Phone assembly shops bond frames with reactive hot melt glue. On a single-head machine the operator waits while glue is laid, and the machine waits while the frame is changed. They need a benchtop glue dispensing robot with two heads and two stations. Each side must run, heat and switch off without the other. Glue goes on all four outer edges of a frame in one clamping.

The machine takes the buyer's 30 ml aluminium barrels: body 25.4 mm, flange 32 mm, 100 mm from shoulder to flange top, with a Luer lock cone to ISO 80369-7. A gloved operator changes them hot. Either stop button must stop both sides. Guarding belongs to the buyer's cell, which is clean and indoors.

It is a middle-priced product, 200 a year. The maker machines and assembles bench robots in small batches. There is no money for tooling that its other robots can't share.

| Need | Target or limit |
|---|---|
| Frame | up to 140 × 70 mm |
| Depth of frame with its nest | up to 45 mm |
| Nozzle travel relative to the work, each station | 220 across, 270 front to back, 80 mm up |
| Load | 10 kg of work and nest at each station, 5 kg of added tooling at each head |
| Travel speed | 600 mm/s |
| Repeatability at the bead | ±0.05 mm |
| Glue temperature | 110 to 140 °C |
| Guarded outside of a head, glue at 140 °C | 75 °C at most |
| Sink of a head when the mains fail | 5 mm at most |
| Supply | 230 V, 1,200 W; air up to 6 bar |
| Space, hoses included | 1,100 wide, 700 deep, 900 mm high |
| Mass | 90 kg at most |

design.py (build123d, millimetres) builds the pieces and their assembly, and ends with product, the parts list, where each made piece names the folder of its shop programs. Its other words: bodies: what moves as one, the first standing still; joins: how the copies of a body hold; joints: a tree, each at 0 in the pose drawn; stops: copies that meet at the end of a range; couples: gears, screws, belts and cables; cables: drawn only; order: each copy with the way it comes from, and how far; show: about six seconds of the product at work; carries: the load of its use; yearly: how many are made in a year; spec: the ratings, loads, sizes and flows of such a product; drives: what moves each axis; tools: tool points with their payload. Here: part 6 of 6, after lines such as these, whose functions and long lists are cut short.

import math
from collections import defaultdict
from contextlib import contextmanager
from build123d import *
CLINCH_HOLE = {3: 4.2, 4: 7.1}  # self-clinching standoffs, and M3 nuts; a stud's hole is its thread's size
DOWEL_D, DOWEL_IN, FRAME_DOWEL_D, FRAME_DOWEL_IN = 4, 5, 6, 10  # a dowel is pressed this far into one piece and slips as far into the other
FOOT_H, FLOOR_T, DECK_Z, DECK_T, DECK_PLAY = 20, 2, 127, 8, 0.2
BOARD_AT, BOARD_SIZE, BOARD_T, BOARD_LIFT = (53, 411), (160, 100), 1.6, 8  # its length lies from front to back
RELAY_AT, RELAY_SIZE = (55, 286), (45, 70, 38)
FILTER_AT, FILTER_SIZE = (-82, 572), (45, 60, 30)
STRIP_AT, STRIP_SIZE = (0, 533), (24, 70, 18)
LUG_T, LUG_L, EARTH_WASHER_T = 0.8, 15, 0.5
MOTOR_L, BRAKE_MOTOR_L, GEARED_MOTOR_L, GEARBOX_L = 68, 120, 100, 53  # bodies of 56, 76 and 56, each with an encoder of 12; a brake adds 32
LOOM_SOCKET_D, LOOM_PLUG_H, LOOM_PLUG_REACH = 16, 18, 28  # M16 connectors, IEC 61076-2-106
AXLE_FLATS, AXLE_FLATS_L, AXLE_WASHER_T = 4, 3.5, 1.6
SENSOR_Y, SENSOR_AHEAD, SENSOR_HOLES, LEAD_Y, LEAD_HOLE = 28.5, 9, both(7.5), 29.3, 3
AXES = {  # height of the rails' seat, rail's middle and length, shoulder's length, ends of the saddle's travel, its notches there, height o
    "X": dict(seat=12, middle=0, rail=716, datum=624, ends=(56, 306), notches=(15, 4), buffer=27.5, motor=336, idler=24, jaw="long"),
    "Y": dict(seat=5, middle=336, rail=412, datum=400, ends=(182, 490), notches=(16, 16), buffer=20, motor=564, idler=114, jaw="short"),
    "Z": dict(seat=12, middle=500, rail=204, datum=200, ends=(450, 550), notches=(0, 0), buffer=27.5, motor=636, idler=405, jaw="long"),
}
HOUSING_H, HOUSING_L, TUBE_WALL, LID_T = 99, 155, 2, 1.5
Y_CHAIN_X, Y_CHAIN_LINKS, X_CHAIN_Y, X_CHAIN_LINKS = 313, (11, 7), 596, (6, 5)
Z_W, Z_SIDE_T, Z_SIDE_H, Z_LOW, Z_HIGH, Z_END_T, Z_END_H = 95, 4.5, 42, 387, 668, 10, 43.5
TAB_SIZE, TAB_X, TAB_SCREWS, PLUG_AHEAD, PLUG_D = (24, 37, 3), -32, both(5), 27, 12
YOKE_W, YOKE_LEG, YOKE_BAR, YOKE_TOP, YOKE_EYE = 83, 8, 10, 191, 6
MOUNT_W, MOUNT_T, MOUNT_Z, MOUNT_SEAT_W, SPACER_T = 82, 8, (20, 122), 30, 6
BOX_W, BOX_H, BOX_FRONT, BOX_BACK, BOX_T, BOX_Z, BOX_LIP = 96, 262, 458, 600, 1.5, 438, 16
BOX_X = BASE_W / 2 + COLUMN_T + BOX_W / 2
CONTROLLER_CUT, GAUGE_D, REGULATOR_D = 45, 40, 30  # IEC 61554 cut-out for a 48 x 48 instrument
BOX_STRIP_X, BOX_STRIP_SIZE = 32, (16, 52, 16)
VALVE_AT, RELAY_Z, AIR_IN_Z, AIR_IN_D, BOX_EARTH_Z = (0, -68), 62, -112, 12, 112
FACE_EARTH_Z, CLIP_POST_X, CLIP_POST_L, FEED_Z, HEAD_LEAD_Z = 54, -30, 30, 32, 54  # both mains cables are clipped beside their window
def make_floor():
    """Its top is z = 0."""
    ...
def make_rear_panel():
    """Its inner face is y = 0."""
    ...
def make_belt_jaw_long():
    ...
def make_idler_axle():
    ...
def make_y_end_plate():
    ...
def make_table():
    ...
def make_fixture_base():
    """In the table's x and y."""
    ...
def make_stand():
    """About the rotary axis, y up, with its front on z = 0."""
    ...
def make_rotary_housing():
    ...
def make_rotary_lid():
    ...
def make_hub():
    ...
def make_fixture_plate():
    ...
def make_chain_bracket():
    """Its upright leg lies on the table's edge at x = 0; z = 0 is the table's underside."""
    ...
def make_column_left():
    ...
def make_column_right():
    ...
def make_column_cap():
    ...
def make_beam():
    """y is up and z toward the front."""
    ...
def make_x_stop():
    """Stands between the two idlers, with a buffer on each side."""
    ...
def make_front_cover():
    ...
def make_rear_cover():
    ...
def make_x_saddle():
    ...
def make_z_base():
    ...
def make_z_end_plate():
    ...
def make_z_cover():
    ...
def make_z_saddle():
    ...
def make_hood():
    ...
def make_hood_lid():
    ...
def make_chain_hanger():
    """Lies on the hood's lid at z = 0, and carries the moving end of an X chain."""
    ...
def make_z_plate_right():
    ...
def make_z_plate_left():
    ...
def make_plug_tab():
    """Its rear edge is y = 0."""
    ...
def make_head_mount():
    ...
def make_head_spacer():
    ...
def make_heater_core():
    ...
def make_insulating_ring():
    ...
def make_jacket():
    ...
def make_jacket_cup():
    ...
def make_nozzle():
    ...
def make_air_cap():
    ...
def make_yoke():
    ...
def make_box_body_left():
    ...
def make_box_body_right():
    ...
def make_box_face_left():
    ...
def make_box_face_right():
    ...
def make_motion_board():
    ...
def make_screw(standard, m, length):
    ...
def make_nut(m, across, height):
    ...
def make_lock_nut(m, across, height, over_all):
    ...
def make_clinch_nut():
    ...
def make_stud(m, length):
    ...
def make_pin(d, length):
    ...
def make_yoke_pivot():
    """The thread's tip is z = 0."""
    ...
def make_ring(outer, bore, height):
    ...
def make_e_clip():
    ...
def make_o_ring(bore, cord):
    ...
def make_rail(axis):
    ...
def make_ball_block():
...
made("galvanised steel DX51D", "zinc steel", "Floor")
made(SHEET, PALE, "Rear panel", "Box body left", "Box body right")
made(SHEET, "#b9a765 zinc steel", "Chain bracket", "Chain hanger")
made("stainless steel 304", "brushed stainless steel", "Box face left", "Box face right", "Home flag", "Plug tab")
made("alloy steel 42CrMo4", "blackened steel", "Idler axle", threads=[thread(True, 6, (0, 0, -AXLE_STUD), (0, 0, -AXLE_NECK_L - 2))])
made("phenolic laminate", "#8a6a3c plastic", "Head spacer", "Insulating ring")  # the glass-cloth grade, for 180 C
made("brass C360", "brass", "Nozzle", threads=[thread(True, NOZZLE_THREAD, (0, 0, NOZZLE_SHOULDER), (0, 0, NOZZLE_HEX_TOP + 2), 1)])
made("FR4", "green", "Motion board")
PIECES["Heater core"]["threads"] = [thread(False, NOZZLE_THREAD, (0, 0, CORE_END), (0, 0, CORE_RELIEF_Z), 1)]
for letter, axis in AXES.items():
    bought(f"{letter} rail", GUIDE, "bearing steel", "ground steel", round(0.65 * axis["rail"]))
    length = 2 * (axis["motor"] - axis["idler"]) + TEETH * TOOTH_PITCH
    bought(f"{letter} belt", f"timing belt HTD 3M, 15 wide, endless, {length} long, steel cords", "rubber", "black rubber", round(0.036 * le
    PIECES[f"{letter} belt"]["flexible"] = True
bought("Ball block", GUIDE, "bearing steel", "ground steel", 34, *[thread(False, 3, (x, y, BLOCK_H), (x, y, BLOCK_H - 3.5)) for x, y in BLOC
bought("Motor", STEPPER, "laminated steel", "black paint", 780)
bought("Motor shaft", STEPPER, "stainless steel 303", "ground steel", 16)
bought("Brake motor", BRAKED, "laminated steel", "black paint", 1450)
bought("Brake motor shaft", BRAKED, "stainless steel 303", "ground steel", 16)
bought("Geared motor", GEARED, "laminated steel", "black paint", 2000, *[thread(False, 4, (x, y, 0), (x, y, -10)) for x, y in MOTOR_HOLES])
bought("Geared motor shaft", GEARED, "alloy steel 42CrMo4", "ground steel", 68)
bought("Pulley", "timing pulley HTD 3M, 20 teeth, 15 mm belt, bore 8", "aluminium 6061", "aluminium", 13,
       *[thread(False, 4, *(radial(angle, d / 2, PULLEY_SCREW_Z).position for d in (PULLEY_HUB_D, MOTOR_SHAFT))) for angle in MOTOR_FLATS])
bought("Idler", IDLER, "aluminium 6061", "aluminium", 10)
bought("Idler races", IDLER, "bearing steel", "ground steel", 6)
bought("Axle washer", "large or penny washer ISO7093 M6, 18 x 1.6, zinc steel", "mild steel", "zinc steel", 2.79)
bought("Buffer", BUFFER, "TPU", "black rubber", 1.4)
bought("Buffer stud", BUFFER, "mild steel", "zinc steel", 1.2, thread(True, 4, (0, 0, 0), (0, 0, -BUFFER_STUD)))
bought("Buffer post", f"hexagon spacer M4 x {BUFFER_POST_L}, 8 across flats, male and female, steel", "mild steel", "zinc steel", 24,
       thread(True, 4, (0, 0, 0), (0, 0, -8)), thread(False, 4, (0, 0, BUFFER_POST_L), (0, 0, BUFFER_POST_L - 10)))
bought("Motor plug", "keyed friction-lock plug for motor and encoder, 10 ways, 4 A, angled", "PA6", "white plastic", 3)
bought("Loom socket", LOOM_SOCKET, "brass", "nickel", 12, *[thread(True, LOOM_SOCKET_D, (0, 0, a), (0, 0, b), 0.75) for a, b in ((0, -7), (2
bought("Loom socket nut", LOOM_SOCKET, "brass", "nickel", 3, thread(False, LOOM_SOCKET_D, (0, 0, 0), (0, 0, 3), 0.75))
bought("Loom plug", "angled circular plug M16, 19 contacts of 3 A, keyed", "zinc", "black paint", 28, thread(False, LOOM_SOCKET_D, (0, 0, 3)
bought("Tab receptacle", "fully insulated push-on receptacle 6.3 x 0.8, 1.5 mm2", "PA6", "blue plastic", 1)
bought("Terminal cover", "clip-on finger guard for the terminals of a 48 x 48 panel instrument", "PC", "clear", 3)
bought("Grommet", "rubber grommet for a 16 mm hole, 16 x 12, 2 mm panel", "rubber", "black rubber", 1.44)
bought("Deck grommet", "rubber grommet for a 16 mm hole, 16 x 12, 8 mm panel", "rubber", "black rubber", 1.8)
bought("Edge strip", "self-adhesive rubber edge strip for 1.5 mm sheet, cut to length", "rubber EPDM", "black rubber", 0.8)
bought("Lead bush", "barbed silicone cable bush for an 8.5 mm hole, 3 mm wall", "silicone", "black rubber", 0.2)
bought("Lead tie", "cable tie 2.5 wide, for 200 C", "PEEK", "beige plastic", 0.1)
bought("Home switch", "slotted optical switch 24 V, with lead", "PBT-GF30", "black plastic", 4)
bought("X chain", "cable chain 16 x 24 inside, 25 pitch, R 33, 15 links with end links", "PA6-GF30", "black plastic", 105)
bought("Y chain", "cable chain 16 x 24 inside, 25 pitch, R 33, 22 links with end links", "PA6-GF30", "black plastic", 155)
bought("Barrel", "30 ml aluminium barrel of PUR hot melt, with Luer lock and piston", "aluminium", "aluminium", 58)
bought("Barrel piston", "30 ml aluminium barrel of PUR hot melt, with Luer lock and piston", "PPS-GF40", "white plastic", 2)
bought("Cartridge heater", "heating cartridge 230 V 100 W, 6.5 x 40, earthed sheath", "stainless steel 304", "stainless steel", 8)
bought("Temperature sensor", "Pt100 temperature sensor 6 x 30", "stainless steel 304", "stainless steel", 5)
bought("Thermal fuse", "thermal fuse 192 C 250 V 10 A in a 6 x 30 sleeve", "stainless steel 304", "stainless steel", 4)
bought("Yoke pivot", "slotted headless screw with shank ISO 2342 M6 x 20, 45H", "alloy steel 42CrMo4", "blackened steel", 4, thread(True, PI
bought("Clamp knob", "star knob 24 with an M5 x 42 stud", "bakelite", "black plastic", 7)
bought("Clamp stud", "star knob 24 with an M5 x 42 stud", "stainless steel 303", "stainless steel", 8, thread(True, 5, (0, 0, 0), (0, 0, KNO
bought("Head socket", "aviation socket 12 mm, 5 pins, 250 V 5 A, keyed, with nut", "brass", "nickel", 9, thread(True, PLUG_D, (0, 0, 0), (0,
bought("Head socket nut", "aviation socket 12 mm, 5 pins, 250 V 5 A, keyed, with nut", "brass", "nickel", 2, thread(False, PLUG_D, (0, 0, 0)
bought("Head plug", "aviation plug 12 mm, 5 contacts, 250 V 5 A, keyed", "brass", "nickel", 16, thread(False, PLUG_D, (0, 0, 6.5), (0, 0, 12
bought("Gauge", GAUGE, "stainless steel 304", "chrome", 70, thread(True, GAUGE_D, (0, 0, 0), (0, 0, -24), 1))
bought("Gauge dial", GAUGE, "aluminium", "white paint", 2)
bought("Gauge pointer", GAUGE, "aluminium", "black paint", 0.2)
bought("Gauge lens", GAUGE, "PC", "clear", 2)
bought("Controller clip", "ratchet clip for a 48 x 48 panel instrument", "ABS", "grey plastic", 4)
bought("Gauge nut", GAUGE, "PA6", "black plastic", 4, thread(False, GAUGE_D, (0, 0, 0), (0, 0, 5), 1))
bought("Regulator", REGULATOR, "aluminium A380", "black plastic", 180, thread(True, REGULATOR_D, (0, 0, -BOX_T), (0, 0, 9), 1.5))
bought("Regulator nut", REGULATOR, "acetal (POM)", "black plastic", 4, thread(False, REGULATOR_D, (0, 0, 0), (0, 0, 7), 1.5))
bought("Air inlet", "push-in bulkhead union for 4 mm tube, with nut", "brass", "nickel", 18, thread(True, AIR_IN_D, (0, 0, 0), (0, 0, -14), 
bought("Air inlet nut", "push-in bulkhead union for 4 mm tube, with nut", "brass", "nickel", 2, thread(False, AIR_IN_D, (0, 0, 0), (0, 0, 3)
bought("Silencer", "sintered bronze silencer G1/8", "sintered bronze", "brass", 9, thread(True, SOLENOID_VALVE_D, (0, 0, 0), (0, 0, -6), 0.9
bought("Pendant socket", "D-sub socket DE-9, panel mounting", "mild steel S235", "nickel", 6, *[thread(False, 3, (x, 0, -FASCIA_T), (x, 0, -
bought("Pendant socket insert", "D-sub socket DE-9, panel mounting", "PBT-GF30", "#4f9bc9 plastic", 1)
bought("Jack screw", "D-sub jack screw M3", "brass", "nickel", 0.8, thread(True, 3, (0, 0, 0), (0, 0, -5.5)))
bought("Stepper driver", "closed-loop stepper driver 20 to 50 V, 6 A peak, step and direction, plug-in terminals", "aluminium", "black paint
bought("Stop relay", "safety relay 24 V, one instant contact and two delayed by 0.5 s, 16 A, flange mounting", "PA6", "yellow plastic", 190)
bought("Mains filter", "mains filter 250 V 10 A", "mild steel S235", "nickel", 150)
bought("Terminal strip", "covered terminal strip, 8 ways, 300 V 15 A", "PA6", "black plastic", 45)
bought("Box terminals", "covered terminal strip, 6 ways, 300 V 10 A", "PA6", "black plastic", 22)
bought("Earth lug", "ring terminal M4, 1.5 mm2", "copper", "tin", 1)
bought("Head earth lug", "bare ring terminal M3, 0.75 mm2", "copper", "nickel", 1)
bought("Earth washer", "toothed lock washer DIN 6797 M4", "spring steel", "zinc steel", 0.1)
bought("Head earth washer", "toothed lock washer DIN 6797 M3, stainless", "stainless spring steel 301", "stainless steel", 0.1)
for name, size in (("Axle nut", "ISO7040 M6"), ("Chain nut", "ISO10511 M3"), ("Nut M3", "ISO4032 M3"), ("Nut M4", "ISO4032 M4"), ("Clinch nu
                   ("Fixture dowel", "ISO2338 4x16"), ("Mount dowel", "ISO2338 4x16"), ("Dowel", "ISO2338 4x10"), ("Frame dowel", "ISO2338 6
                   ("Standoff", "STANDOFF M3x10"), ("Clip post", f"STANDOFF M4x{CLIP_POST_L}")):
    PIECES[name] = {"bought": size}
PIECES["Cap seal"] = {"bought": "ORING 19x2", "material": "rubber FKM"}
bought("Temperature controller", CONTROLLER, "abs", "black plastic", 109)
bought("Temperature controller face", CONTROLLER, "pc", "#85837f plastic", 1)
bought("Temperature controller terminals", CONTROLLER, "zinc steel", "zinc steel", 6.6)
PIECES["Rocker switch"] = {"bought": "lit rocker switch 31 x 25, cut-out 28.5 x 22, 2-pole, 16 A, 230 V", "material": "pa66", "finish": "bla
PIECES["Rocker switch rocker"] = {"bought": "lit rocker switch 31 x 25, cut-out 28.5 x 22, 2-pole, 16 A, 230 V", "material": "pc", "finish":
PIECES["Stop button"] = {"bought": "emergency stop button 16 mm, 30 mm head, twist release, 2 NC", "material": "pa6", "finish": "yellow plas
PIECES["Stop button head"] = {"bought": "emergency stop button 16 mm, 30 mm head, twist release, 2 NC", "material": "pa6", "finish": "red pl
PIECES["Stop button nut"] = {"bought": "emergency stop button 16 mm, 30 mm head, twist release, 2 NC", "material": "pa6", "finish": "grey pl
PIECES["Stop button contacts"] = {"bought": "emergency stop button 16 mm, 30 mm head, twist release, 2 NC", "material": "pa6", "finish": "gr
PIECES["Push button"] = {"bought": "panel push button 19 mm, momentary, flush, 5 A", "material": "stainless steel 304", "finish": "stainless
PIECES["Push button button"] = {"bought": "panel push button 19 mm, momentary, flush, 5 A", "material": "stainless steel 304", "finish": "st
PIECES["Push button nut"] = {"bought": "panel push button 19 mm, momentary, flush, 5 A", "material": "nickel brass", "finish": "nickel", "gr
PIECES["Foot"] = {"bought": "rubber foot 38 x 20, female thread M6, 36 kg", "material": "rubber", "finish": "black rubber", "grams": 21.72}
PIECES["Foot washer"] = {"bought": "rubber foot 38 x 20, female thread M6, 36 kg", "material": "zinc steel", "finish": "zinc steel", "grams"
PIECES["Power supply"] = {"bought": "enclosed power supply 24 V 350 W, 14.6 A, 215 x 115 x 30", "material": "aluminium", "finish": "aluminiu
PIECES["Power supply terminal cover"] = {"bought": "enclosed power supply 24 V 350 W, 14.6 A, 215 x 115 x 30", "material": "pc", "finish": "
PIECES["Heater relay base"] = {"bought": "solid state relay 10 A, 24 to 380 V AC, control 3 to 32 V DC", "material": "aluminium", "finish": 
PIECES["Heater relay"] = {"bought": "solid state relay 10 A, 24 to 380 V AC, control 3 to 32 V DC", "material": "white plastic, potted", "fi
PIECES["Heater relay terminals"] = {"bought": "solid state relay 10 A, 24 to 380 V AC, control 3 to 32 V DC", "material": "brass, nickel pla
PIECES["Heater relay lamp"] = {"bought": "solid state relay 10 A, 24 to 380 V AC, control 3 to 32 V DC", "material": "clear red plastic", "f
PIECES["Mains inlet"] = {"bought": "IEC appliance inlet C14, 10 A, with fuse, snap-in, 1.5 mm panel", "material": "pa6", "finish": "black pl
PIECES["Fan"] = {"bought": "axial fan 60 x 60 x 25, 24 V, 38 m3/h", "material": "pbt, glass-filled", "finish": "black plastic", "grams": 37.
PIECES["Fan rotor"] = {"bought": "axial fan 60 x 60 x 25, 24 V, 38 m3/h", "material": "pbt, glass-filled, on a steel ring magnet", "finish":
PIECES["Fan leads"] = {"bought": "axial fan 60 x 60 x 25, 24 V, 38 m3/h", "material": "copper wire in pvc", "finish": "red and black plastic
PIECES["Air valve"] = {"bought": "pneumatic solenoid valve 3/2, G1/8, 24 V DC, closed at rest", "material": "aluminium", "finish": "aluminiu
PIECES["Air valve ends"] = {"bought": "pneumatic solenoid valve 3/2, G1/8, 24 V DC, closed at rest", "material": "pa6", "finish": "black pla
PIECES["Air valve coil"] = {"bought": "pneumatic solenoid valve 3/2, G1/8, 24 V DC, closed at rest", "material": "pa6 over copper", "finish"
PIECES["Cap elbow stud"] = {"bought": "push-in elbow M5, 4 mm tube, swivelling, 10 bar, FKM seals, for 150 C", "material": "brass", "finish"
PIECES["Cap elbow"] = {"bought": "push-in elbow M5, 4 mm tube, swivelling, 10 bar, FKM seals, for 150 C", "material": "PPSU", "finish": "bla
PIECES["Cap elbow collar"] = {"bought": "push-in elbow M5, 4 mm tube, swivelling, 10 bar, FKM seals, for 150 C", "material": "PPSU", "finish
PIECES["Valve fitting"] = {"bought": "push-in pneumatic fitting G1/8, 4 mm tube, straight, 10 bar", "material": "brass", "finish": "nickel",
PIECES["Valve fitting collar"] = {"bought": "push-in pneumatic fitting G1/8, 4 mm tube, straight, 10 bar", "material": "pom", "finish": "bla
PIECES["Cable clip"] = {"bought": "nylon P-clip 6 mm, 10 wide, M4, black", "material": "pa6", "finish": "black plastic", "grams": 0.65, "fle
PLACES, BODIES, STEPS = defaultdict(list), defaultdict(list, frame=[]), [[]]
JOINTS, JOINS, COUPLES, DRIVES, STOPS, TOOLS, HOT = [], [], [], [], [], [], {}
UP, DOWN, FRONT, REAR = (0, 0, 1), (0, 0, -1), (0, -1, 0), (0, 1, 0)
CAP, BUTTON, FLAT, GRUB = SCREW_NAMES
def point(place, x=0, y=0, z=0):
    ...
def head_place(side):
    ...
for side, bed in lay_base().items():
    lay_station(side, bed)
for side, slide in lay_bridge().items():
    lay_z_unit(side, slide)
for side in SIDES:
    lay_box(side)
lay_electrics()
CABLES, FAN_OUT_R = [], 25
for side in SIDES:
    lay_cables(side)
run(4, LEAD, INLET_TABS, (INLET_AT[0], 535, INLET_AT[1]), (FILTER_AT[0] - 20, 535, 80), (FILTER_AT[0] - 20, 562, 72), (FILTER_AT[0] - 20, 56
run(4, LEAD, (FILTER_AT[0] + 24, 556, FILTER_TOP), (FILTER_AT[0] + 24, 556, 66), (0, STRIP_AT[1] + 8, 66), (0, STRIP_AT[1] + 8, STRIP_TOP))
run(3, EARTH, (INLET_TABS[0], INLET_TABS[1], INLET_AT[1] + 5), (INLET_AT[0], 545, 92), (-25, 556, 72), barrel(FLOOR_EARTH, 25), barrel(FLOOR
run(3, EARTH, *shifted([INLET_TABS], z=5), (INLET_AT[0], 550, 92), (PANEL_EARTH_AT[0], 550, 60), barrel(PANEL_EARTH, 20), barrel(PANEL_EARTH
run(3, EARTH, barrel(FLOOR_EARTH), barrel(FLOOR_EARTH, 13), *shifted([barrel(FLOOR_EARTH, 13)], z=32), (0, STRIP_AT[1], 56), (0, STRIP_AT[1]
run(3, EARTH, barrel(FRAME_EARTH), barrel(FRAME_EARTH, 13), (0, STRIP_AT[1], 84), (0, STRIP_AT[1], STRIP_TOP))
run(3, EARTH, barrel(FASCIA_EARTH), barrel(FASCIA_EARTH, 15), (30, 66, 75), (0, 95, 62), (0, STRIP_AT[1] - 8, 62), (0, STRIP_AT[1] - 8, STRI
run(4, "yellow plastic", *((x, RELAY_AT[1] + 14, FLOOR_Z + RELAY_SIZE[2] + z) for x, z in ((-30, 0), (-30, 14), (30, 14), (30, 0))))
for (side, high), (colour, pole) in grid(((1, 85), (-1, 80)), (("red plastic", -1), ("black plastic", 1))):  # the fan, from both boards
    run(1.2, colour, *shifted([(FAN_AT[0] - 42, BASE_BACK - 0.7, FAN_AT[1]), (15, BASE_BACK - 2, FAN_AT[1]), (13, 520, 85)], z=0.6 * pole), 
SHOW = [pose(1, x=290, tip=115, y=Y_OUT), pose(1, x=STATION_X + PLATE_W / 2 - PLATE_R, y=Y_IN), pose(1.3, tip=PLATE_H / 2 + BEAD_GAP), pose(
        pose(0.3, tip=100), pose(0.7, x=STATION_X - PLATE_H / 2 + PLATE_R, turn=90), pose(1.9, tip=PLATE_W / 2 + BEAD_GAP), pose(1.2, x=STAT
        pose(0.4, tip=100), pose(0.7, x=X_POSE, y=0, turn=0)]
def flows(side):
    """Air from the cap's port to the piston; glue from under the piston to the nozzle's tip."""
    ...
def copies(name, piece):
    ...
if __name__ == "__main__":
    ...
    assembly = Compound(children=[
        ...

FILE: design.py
        *copies("Y end plate", make_y_end_plate()),  # Y end plate
        *copies("Table", make_table()),  # Table
        *copies("Fixture base", make_fixture_base()),  # Fixture base
        *copies("Stand", make_stand()),  # Stand
        *copies("Rotary housing", make_rotary_housing()),  # Rotary housing
        *copies("Rotary lid", make_rotary_lid()),  # Rotary lid
        *copies("Hub", make_hub()),  # Hub
        *copies("Fixture plate", make_fixture_plate()),  # Fixture plate
        *copies("Chain bracket", make_chain_bracket()),  # Chain bracket
        *copies("Column left", make_column_left()),  # Column left
        *copies("Column right", make_column_right()),  # Column right
        *copies("Beam", make_beam()),  # Beam
        *copies("X stop", make_x_stop()),  # X stop
        *copies("Idler axle", make_idler_axle()),  # Idler axle
        *copies("X saddle", make_x_saddle()),  # X saddle
        *copies("Belt jaw long", make_belt_jaw_long()),  # Belt jaw long
        *copies("Column cap", make_column_cap()),  # Column cap
        *copies("Front cover", make_front_cover()),  # Front cover
        *copies("Rear cover", make_rear_cover()),  # Rear cover
        *copies("Z base", make_z_base()),  # Z base
        *copies("Hood", make_hood()),  # Hood
        *copies("Hood lid", make_hood_lid()),  # Hood lid
        *copies("Chain hanger", make_chain_hanger()),  # Chain hanger
        *copies("Z end plate", make_z_end_plate()),  # Z end plate
        *copies("Z saddle", make_z_saddle()),  # Z saddle
        *copies("Z cover", make_z_cover()),  # Z cover
        *copies("Z plate left", make_z_plate_left()),  # Z plate left
        *copies("Head spacer", make_head_spacer()),  # Head spacer
        *copies("Head mount", make_head_mount()),  # Head mount
        *copies("Heater core", make_heater_core()),  # Heater core
        *copies("Insulating ring", make_insulating_ring()),  # Insulating ring
        *copies("Jacket", make_jacket()),  # Jacket
        *copies("Jacket cup", make_jacket_cup()),  # Jacket cup
        *copies("Nozzle", make_nozzle()),  # Nozzle
        *copies("Air cap", make_air_cap()),  # Air cap
        *copies("Yoke", make_yoke()),  # Yoke
        *copies("Plug tab", make_plug_tab()),  # Plug tab
        *copies("Z plate right", make_z_plate_right()),  # Z plate right
        *copies("Box body left", make_box_body_left()),  # Box body left
        *copies("Box face left", make_box_face_left()),  # Box face left
        *copies("Box body right", make_box_body_right()),  # Box body right
        *copies("Box face right", make_box_face_right()),  # Box face right
        *copies("Floor", make_floor()),  # Floor
        *copies("Motion board", make_motion_board()),  # Motion board
        *copies("Rear panel", make_rear_panel()),  # Rear panel
        *copies("Earth washer", make_ring(8, 4.3, EARTH_WASHER_T)),  # Earth washer
        *copies("Earth lug", make_earth_lug(4)),  # Earth lug
        *copies("Deck grommet", make_grommet(DECK_T, 17.5)),  # Deck grommet
        *copies("Push button", make_panel_push_button_body()),  # Push button
        *copies("Push button button", make_panel_push_button_button()),  # Push button button
        *copies("Push button nut", make_panel_push_button_nut()),  # Push button nut
        *copies("Stop button", make_emergency_stop_body()),  # Stop button
        *copies("Stop button head", make_emergency_stop_head()),  # Stop button head
        *copies("Stop button nut", make_emergency_stop_nut()),  # Stop button nut
        *copies("Stop button contacts", make_emergency_stop_contacts()),  # Stop button contacts
        *copies("Rocker switch", make_lit_rocker_switch_housing()),  # Rocker switch
        *copies("Rocker switch rocker", make_lit_rocker_switch_rocker()),  # Rocker switch rocker
        *copies("Tab receptacle", make_receptacle()),  # Tab receptacle
        *copies("Pendant socket", make_pendant_socket()),  # Pendant socket
        *copies("Pendant socket insert", make_pendant_socket_insert()),  # Pendant socket insert
        *copies("Jack screw", make_jack_screw()),  # Jack screw
        *copies("Y rail", make_rail(AXES["Y"])),  # Y rail
        *copies("Ball block", make_ball_block()),  # Ball block
        *copies("Buffer", make_buffer()),  # Buffer
        *copies("Buffer stud", make_buffer_stud()),  # Buffer stud
        *copies("Buffer post", make_buffer_post()),  # Buffer post
        *copies("Lead sleeve 13", make_ring(LEAD_HOLE, 2.4, 13)),  # Lead sleeve 13
        *copies("Home switch", make_home_switch()),  # Home switch
        *copies("Motor", make_motor(MOTOR_L, socket=True)),  # Motor
        *copies("Motor shaft", make_motor_shaft()),  # Motor shaft
        *copies("Motor plug", make_motor_plug()),  # Motor plug
        *copies("Loom socket", make_loom_socket()),  # Loom socket
        *copies("Loom socket nut", make_nut(LOOM_SOCKET_D, 19, 3)),  # Loom socket nut
        *copies("Loom plug", make_loom_plug()),  # Loom plug
        *copies("Pulley", make_pulley()),  # Pulley
        *copies("Idler", make_idler()),  # Idler
        *copies("Idler races", make_idler_races()),  # Idler races
        *copies("Y belt", make_belt(AXES["Y"])),  # Y belt
        *copies("Fixture dowel", make_pin(DOWEL_D, 16)),  # Fixture dowel
        *copies("Mount dowel", make_pin(DOWEL_D, 2 * DOWEL_IN + SPACER_T)),  # Mount dowel
        *copies("Dowel", make_pin(DOWEL_D, 2 * DOWEL_IN)),  # Dowel
        *copies("Frame dowel", make_pin(FRAME_DOWEL_D, 2 * FRAME_DOWEL_IN)),  # Frame dowel
        *copies("Geared motor", make_geared_motor()),  # Geared motor
        *copies("Geared motor shaft", make_geared_motor_shaft()),  # Geared motor shaft
        *copies("Grommet", make_grommet(TUBE_WALL, 21)),  # Grommet
        *copies("Lead sleeve 10", make_ring(LEAD_HOLE, 2.4, 10)),  # Lead sleeve 10
        *copies("Y chain", make_cable_chain(Y_CHAIN_LINKS, True)),  # Y chain
        *copies("Chain nut", make_lock_nut(3, 5.5, 2.4, 4)),  # Chain nut
        *copies("X rail", make_rail(AXES["X"])),  # X rail
        *copies("Lead sleeve 20", make_ring(LEAD_HOLE, 2.4, 20)),  # Lead sleeve 20
        *copies("Axle clip", make_e_clip()),  # Axle clip
        *copies("Axle washer", make_ring(18, 6.4, AXLE_WASHER_T)),  # Axle washer
        *copies("Axle nut", make_lock_nut(6, 10, 5.2, 7)),  # Axle nut
        *copies("X belt", make_belt(AXES["X"])),  # X belt
        *copies("Z rail", make_rail(AXES["Z"])),  # Z rail
        *copies("Brake motor", make_motor(BRAKE_MOTOR_L)),  # Brake motor
        *copies("Brake motor shaft", make_motor_shaft()),  # Brake motor shaft
        *copies("Z belt", make_belt(AXES["Z"])),  # Z belt
        *copies("Cartridge heater", make_ring(6.5, 0, 40)),  # Cartridge heater
        *copies("Temperature sensor", make_ring(6, 0, 30)),  # Temperature sensor
        *copies("Thermal fuse", make_ring(6, 0, 30)),  # Thermal fuse
        *copies("Head earth lug", make_earth_lug(3)),  # Head earth lug
        *copies("Head earth washer", make_ring(6, 3.2, EARTH_WASHER_T)),  # Head earth washer
        *copies("Lead tie", make_ring(8.2, 6, 2.5)),  # Lead tie
        *copies("Lead bush", make_lead_bush()),  # Lead bush
        *copies("Barrel", make_barrel()),  # Barrel
        *copies("Barrel piston", make_piston()),  # Barrel piston
        *copies("Cap seal", make_o_ring(19, 2)),  # Cap seal
        *copies("Cap elbow stud", make_push_in_elbow_stud()),  # Cap elbow stud
        *copies("Cap elbow", make_push_in_elbow_body()),  # Cap elbow
        *copies("Cap elbow collar", make_push_in_elbow_collar()),  # Cap elbow collar
        *copies("Yoke pivot", make_yoke_pivot()),  # Yoke pivot
        *copies("Clamp knob", make_clamp_knob()),  # Clamp knob
        *copies("Clamp stud", make_clamp_stud()),  # Clamp stud
        *copies("Head socket", make_head_socket()),  # Head socket
        *copies("Head socket nut", make_nut(PLUG_D, 16, 3)),  # Head socket nut
        *copies("Head plug", make_head_plug()),  # Head plug
        *copies("X chain", make_cable_chain(X_CHAIN_LINKS, False)),  # X chain
        *copies("Clip post", make_ring(CLINCH_HOLE[4], 4, CLIP_POST_L)),  # Clip post
        *copies("Clinch nut", make_clinch_nut()),  # Clinch nut
        *copies("Edge strip", make_edge_strip()),  # Edge strip
        *copies("Air valve", make_solenoid_valve_body()),  # Air valve
        *copies("Air valve ends", make_solenoid_valve_ends()),  # Air valve ends
        *copies("Air valve coil", make_solenoid_valve_coil()),  # Air valve coil
        *copies("Valve fitting", make_push_in_fitting_body()),  # Valve fitting
        *copies("Valve fitting collar", make_push_in_fitting_collar()),  # Valve fitting collar
        *copies("Silencer", make_silencer()),  # Silencer
        *copies("Nut M3", make_nut(3, 5.5, 2.4)),  # Nut M3
        *copies("Heater relay base", make_solid_state_relay_base()),  # Heater relay base
        *copies("Heater relay", make_solid_state_relay_body()),  # Heater relay
        *copies("Heater relay terminals", make_solid_state_relay_terminals()),  # Heater relay terminals
        *copies("Heater relay lamp", make_solid_state_relay_lamp()),  # Heater relay lamp
        *copies("Nut M4", make_nut(4, 7, 3.2)),  # Nut M4
        *copies("Box terminals", make_floor_unit(BOX_STRIP_SIZE)),  # Box terminals
        *copies("Cable clip", make_p_clip_nylon_band()),  # Cable clip
        *copies("Air inlet", make_bulkhead()),  # Air inlet
        *copies("Air inlet nut", make_nut(AIR_IN_D, 15, 3)),  # Air inlet nut
        *copies("Temperature controller", make_temperature_controller_case()),  # Temperature controller
        *copies("Temperature controller face", make_temperature_controller_face()),  # Temperature controller face

        *copies("Temperature controller terminals", make_temperature_controller_terminals()),  # Temperature controller terminals
        *copies("Terminal cover", make_terminal_cover()),  # Terminal cover
        *copies("Controller clip", make_controller_clip()),  # Controller clip
        *copies("Gauge", make_gauge_case()),  # Gauge
        *copies("Gauge dial", make_gauge_dial()),  # Gauge dial
        *copies("Gauge pointer", make_gauge_pointer()),  # Gauge pointer
        *copies("Gauge lens", make_ring(38, 0, 1.5)),  # Gauge lens
        *copies("Gauge nut", make_ring(48, GAUGE_D, 5)),  # Gauge nut
        *copies("Regulator", make_regulator()),  # Regulator
        *copies("Regulator nut", make_ring(37, REGULATOR_D, 7)),  # Regulator nut
        *copies("Standoff", make_ring(CLINCH_HOLE[3], 3, BOARD_LIFT + FLOOR_T)),  # Standoff
        *copies("Stepper driver", make_stepper_driver()),  # Stepper driver
        *copies("Power supply", make_power_supply_enclosed_supply()),  # Power supply
        *copies("Power supply terminal cover", make_power_supply_enclosed_terminal_cover()),  # Power supply terminal cover
        *copies("Stop relay", make_floor_unit(RELAY_SIZE)),  # Stop relay
        *copies("Mains filter", make_floor_unit(FILTER_SIZE)),  # Mains filter
        *copies("Terminal strip", make_floor_unit(STRIP_SIZE)),  # Terminal strip
        *copies("Foot", make_rubber_foot_foot()),  # Foot
        *copies("Foot washer", make_rubber_foot_washer()),  # Foot washer
        *copies("Mains inlet", make_iec_inlet_inlet()),  # Mains inlet
        *copies("Fan", make_fan_frame()),  # Fan
        *copies("Fan rotor", make_fan_rotor()),  # Fan rotor
        *copies("Fan leads", make_fan_leads()),  # Fan leads
        *copies("Button screw M3x10", make_screw(BUTTON, 3, 10)),  # Button screw M3x10
        *copies("Button screw M3x6", make_screw(BUTTON, 3, 6)),  # Button screw M3x6
        *copies("Button screw M3x8", make_screw(BUTTON, 3, 8)),  # Button screw M3x8
        *copies("Button screw M4x10", make_screw(BUTTON, 4, 10)),  # Button screw M4x10
        *copies("Button screw M4x12", make_screw(BUTTON, 4, 12)),  # Button screw M4x12
        *copies("Button screw M4x5", make_screw(BUTTON, 4, 5)),  # Button screw M4x5
        *copies("Button screw M4x6", make_screw(BUTTON, 4, 6)),  # Button screw M4x6
        *copies("Cap screw M3x12", make_screw(CAP, 3, 12)),  # Cap screw M3x12
        *copies("Cap screw M3x16", make_screw(CAP, 3, 16)),  # Cap screw M3x16
        *copies("Cap screw M3x6", make_screw(CAP, 3, 6)),  # Cap screw M3x6
        *copies("Cap screw M3x8", make_screw(CAP, 3, 8)),  # Cap screw M3x8
        *copies("Cap screw M4x10", make_screw(CAP, 4, 10)),  # Cap screw M4x10
        *copies("Cap screw M4x12", make_screw(CAP, 4, 12)),  # Cap screw M4x12
        *copies("Cap screw M4x16", make_screw(CAP, 4, 16)),  # Cap screw M4x16
        *copies("Cap screw M4x20", make_screw(CAP, 4, 20)),  # Cap screw M4x20
        *copies("Cap screw M5x16", make_screw(CAP, 5, 16)),  # Cap screw M5x16
        *copies("Cap screw M5x25", make_screw(CAP, 5, 25)),  # Cap screw M5x25
        *copies("Cap screw M6x30", make_screw(CAP, 6, 30)),  # Cap screw M6x30
        *copies("Countersunk screw M3x12", make_screw(FLAT, 3, 12)),  # Countersunk screw M3x12
        *copies("Countersunk screw M4x12", make_screw(FLAT, 4, 12)),  # Countersunk screw M4x12
        *copies("Countersunk screw M5x16", make_screw(FLAT, 5, 16)),  # Countersunk screw M5x16
        *copies("Set screw M3x3", make_screw(GRUB, 3, 3)),  # Set screw M3x3
        *copies("Set screw M4x4", make_screw(GRUB, 4, 4)),  # Set screw M4x4
        *copies("Set screw M4x5", make_screw(GRUB, 4, 5)),  # Set screw M4x5
        *copies("Stud M3x25", make_stud(3, 25)),  # Stud M3x25
        *copies("Stud M3x8", make_stud(3, 8)),  # Stud M3x8
        *copies("Stud M4x10", make_stud(4, 10)),  # Stud M4x10
        *copies("Stud M6x12", make_stud(6, 12)),  # Stud M6x12
    ])

product = {
    "name": "Dual-head, dual-station hot melt dispensing robot",
    "yearly": 200,
    "pieces": PIECES,
    "bodies": dict(BODIES),
    "joins": JOINS,
    "joints": JOINTS,
    "stops": STOPS,
    "couples": COUPLES,
    "drives": DRIVES,
    "tools": TOOLS,
    "cables": CABLES,
    "order": STEPS[0],
    "show": SHOW,
    "carries": [{"on": ["Table-1"], "newtons": 100}, {"on": ["Table-2"], "newtons": 100}],
    "spec": {"grams": 75000, "size": [2 * BOX_X + BOX_W, None, Z_HIGH + Z_END_T], "volts": 230, "watts": 1200, "hot": HOT, "flows": flows(-1) + flows(1),
             "loads": [{"on": "Yoke-1", "newtons": 1200, "way": list(UP), "at": point(head_place(-1), z=YOKE_TOP)}]},
}
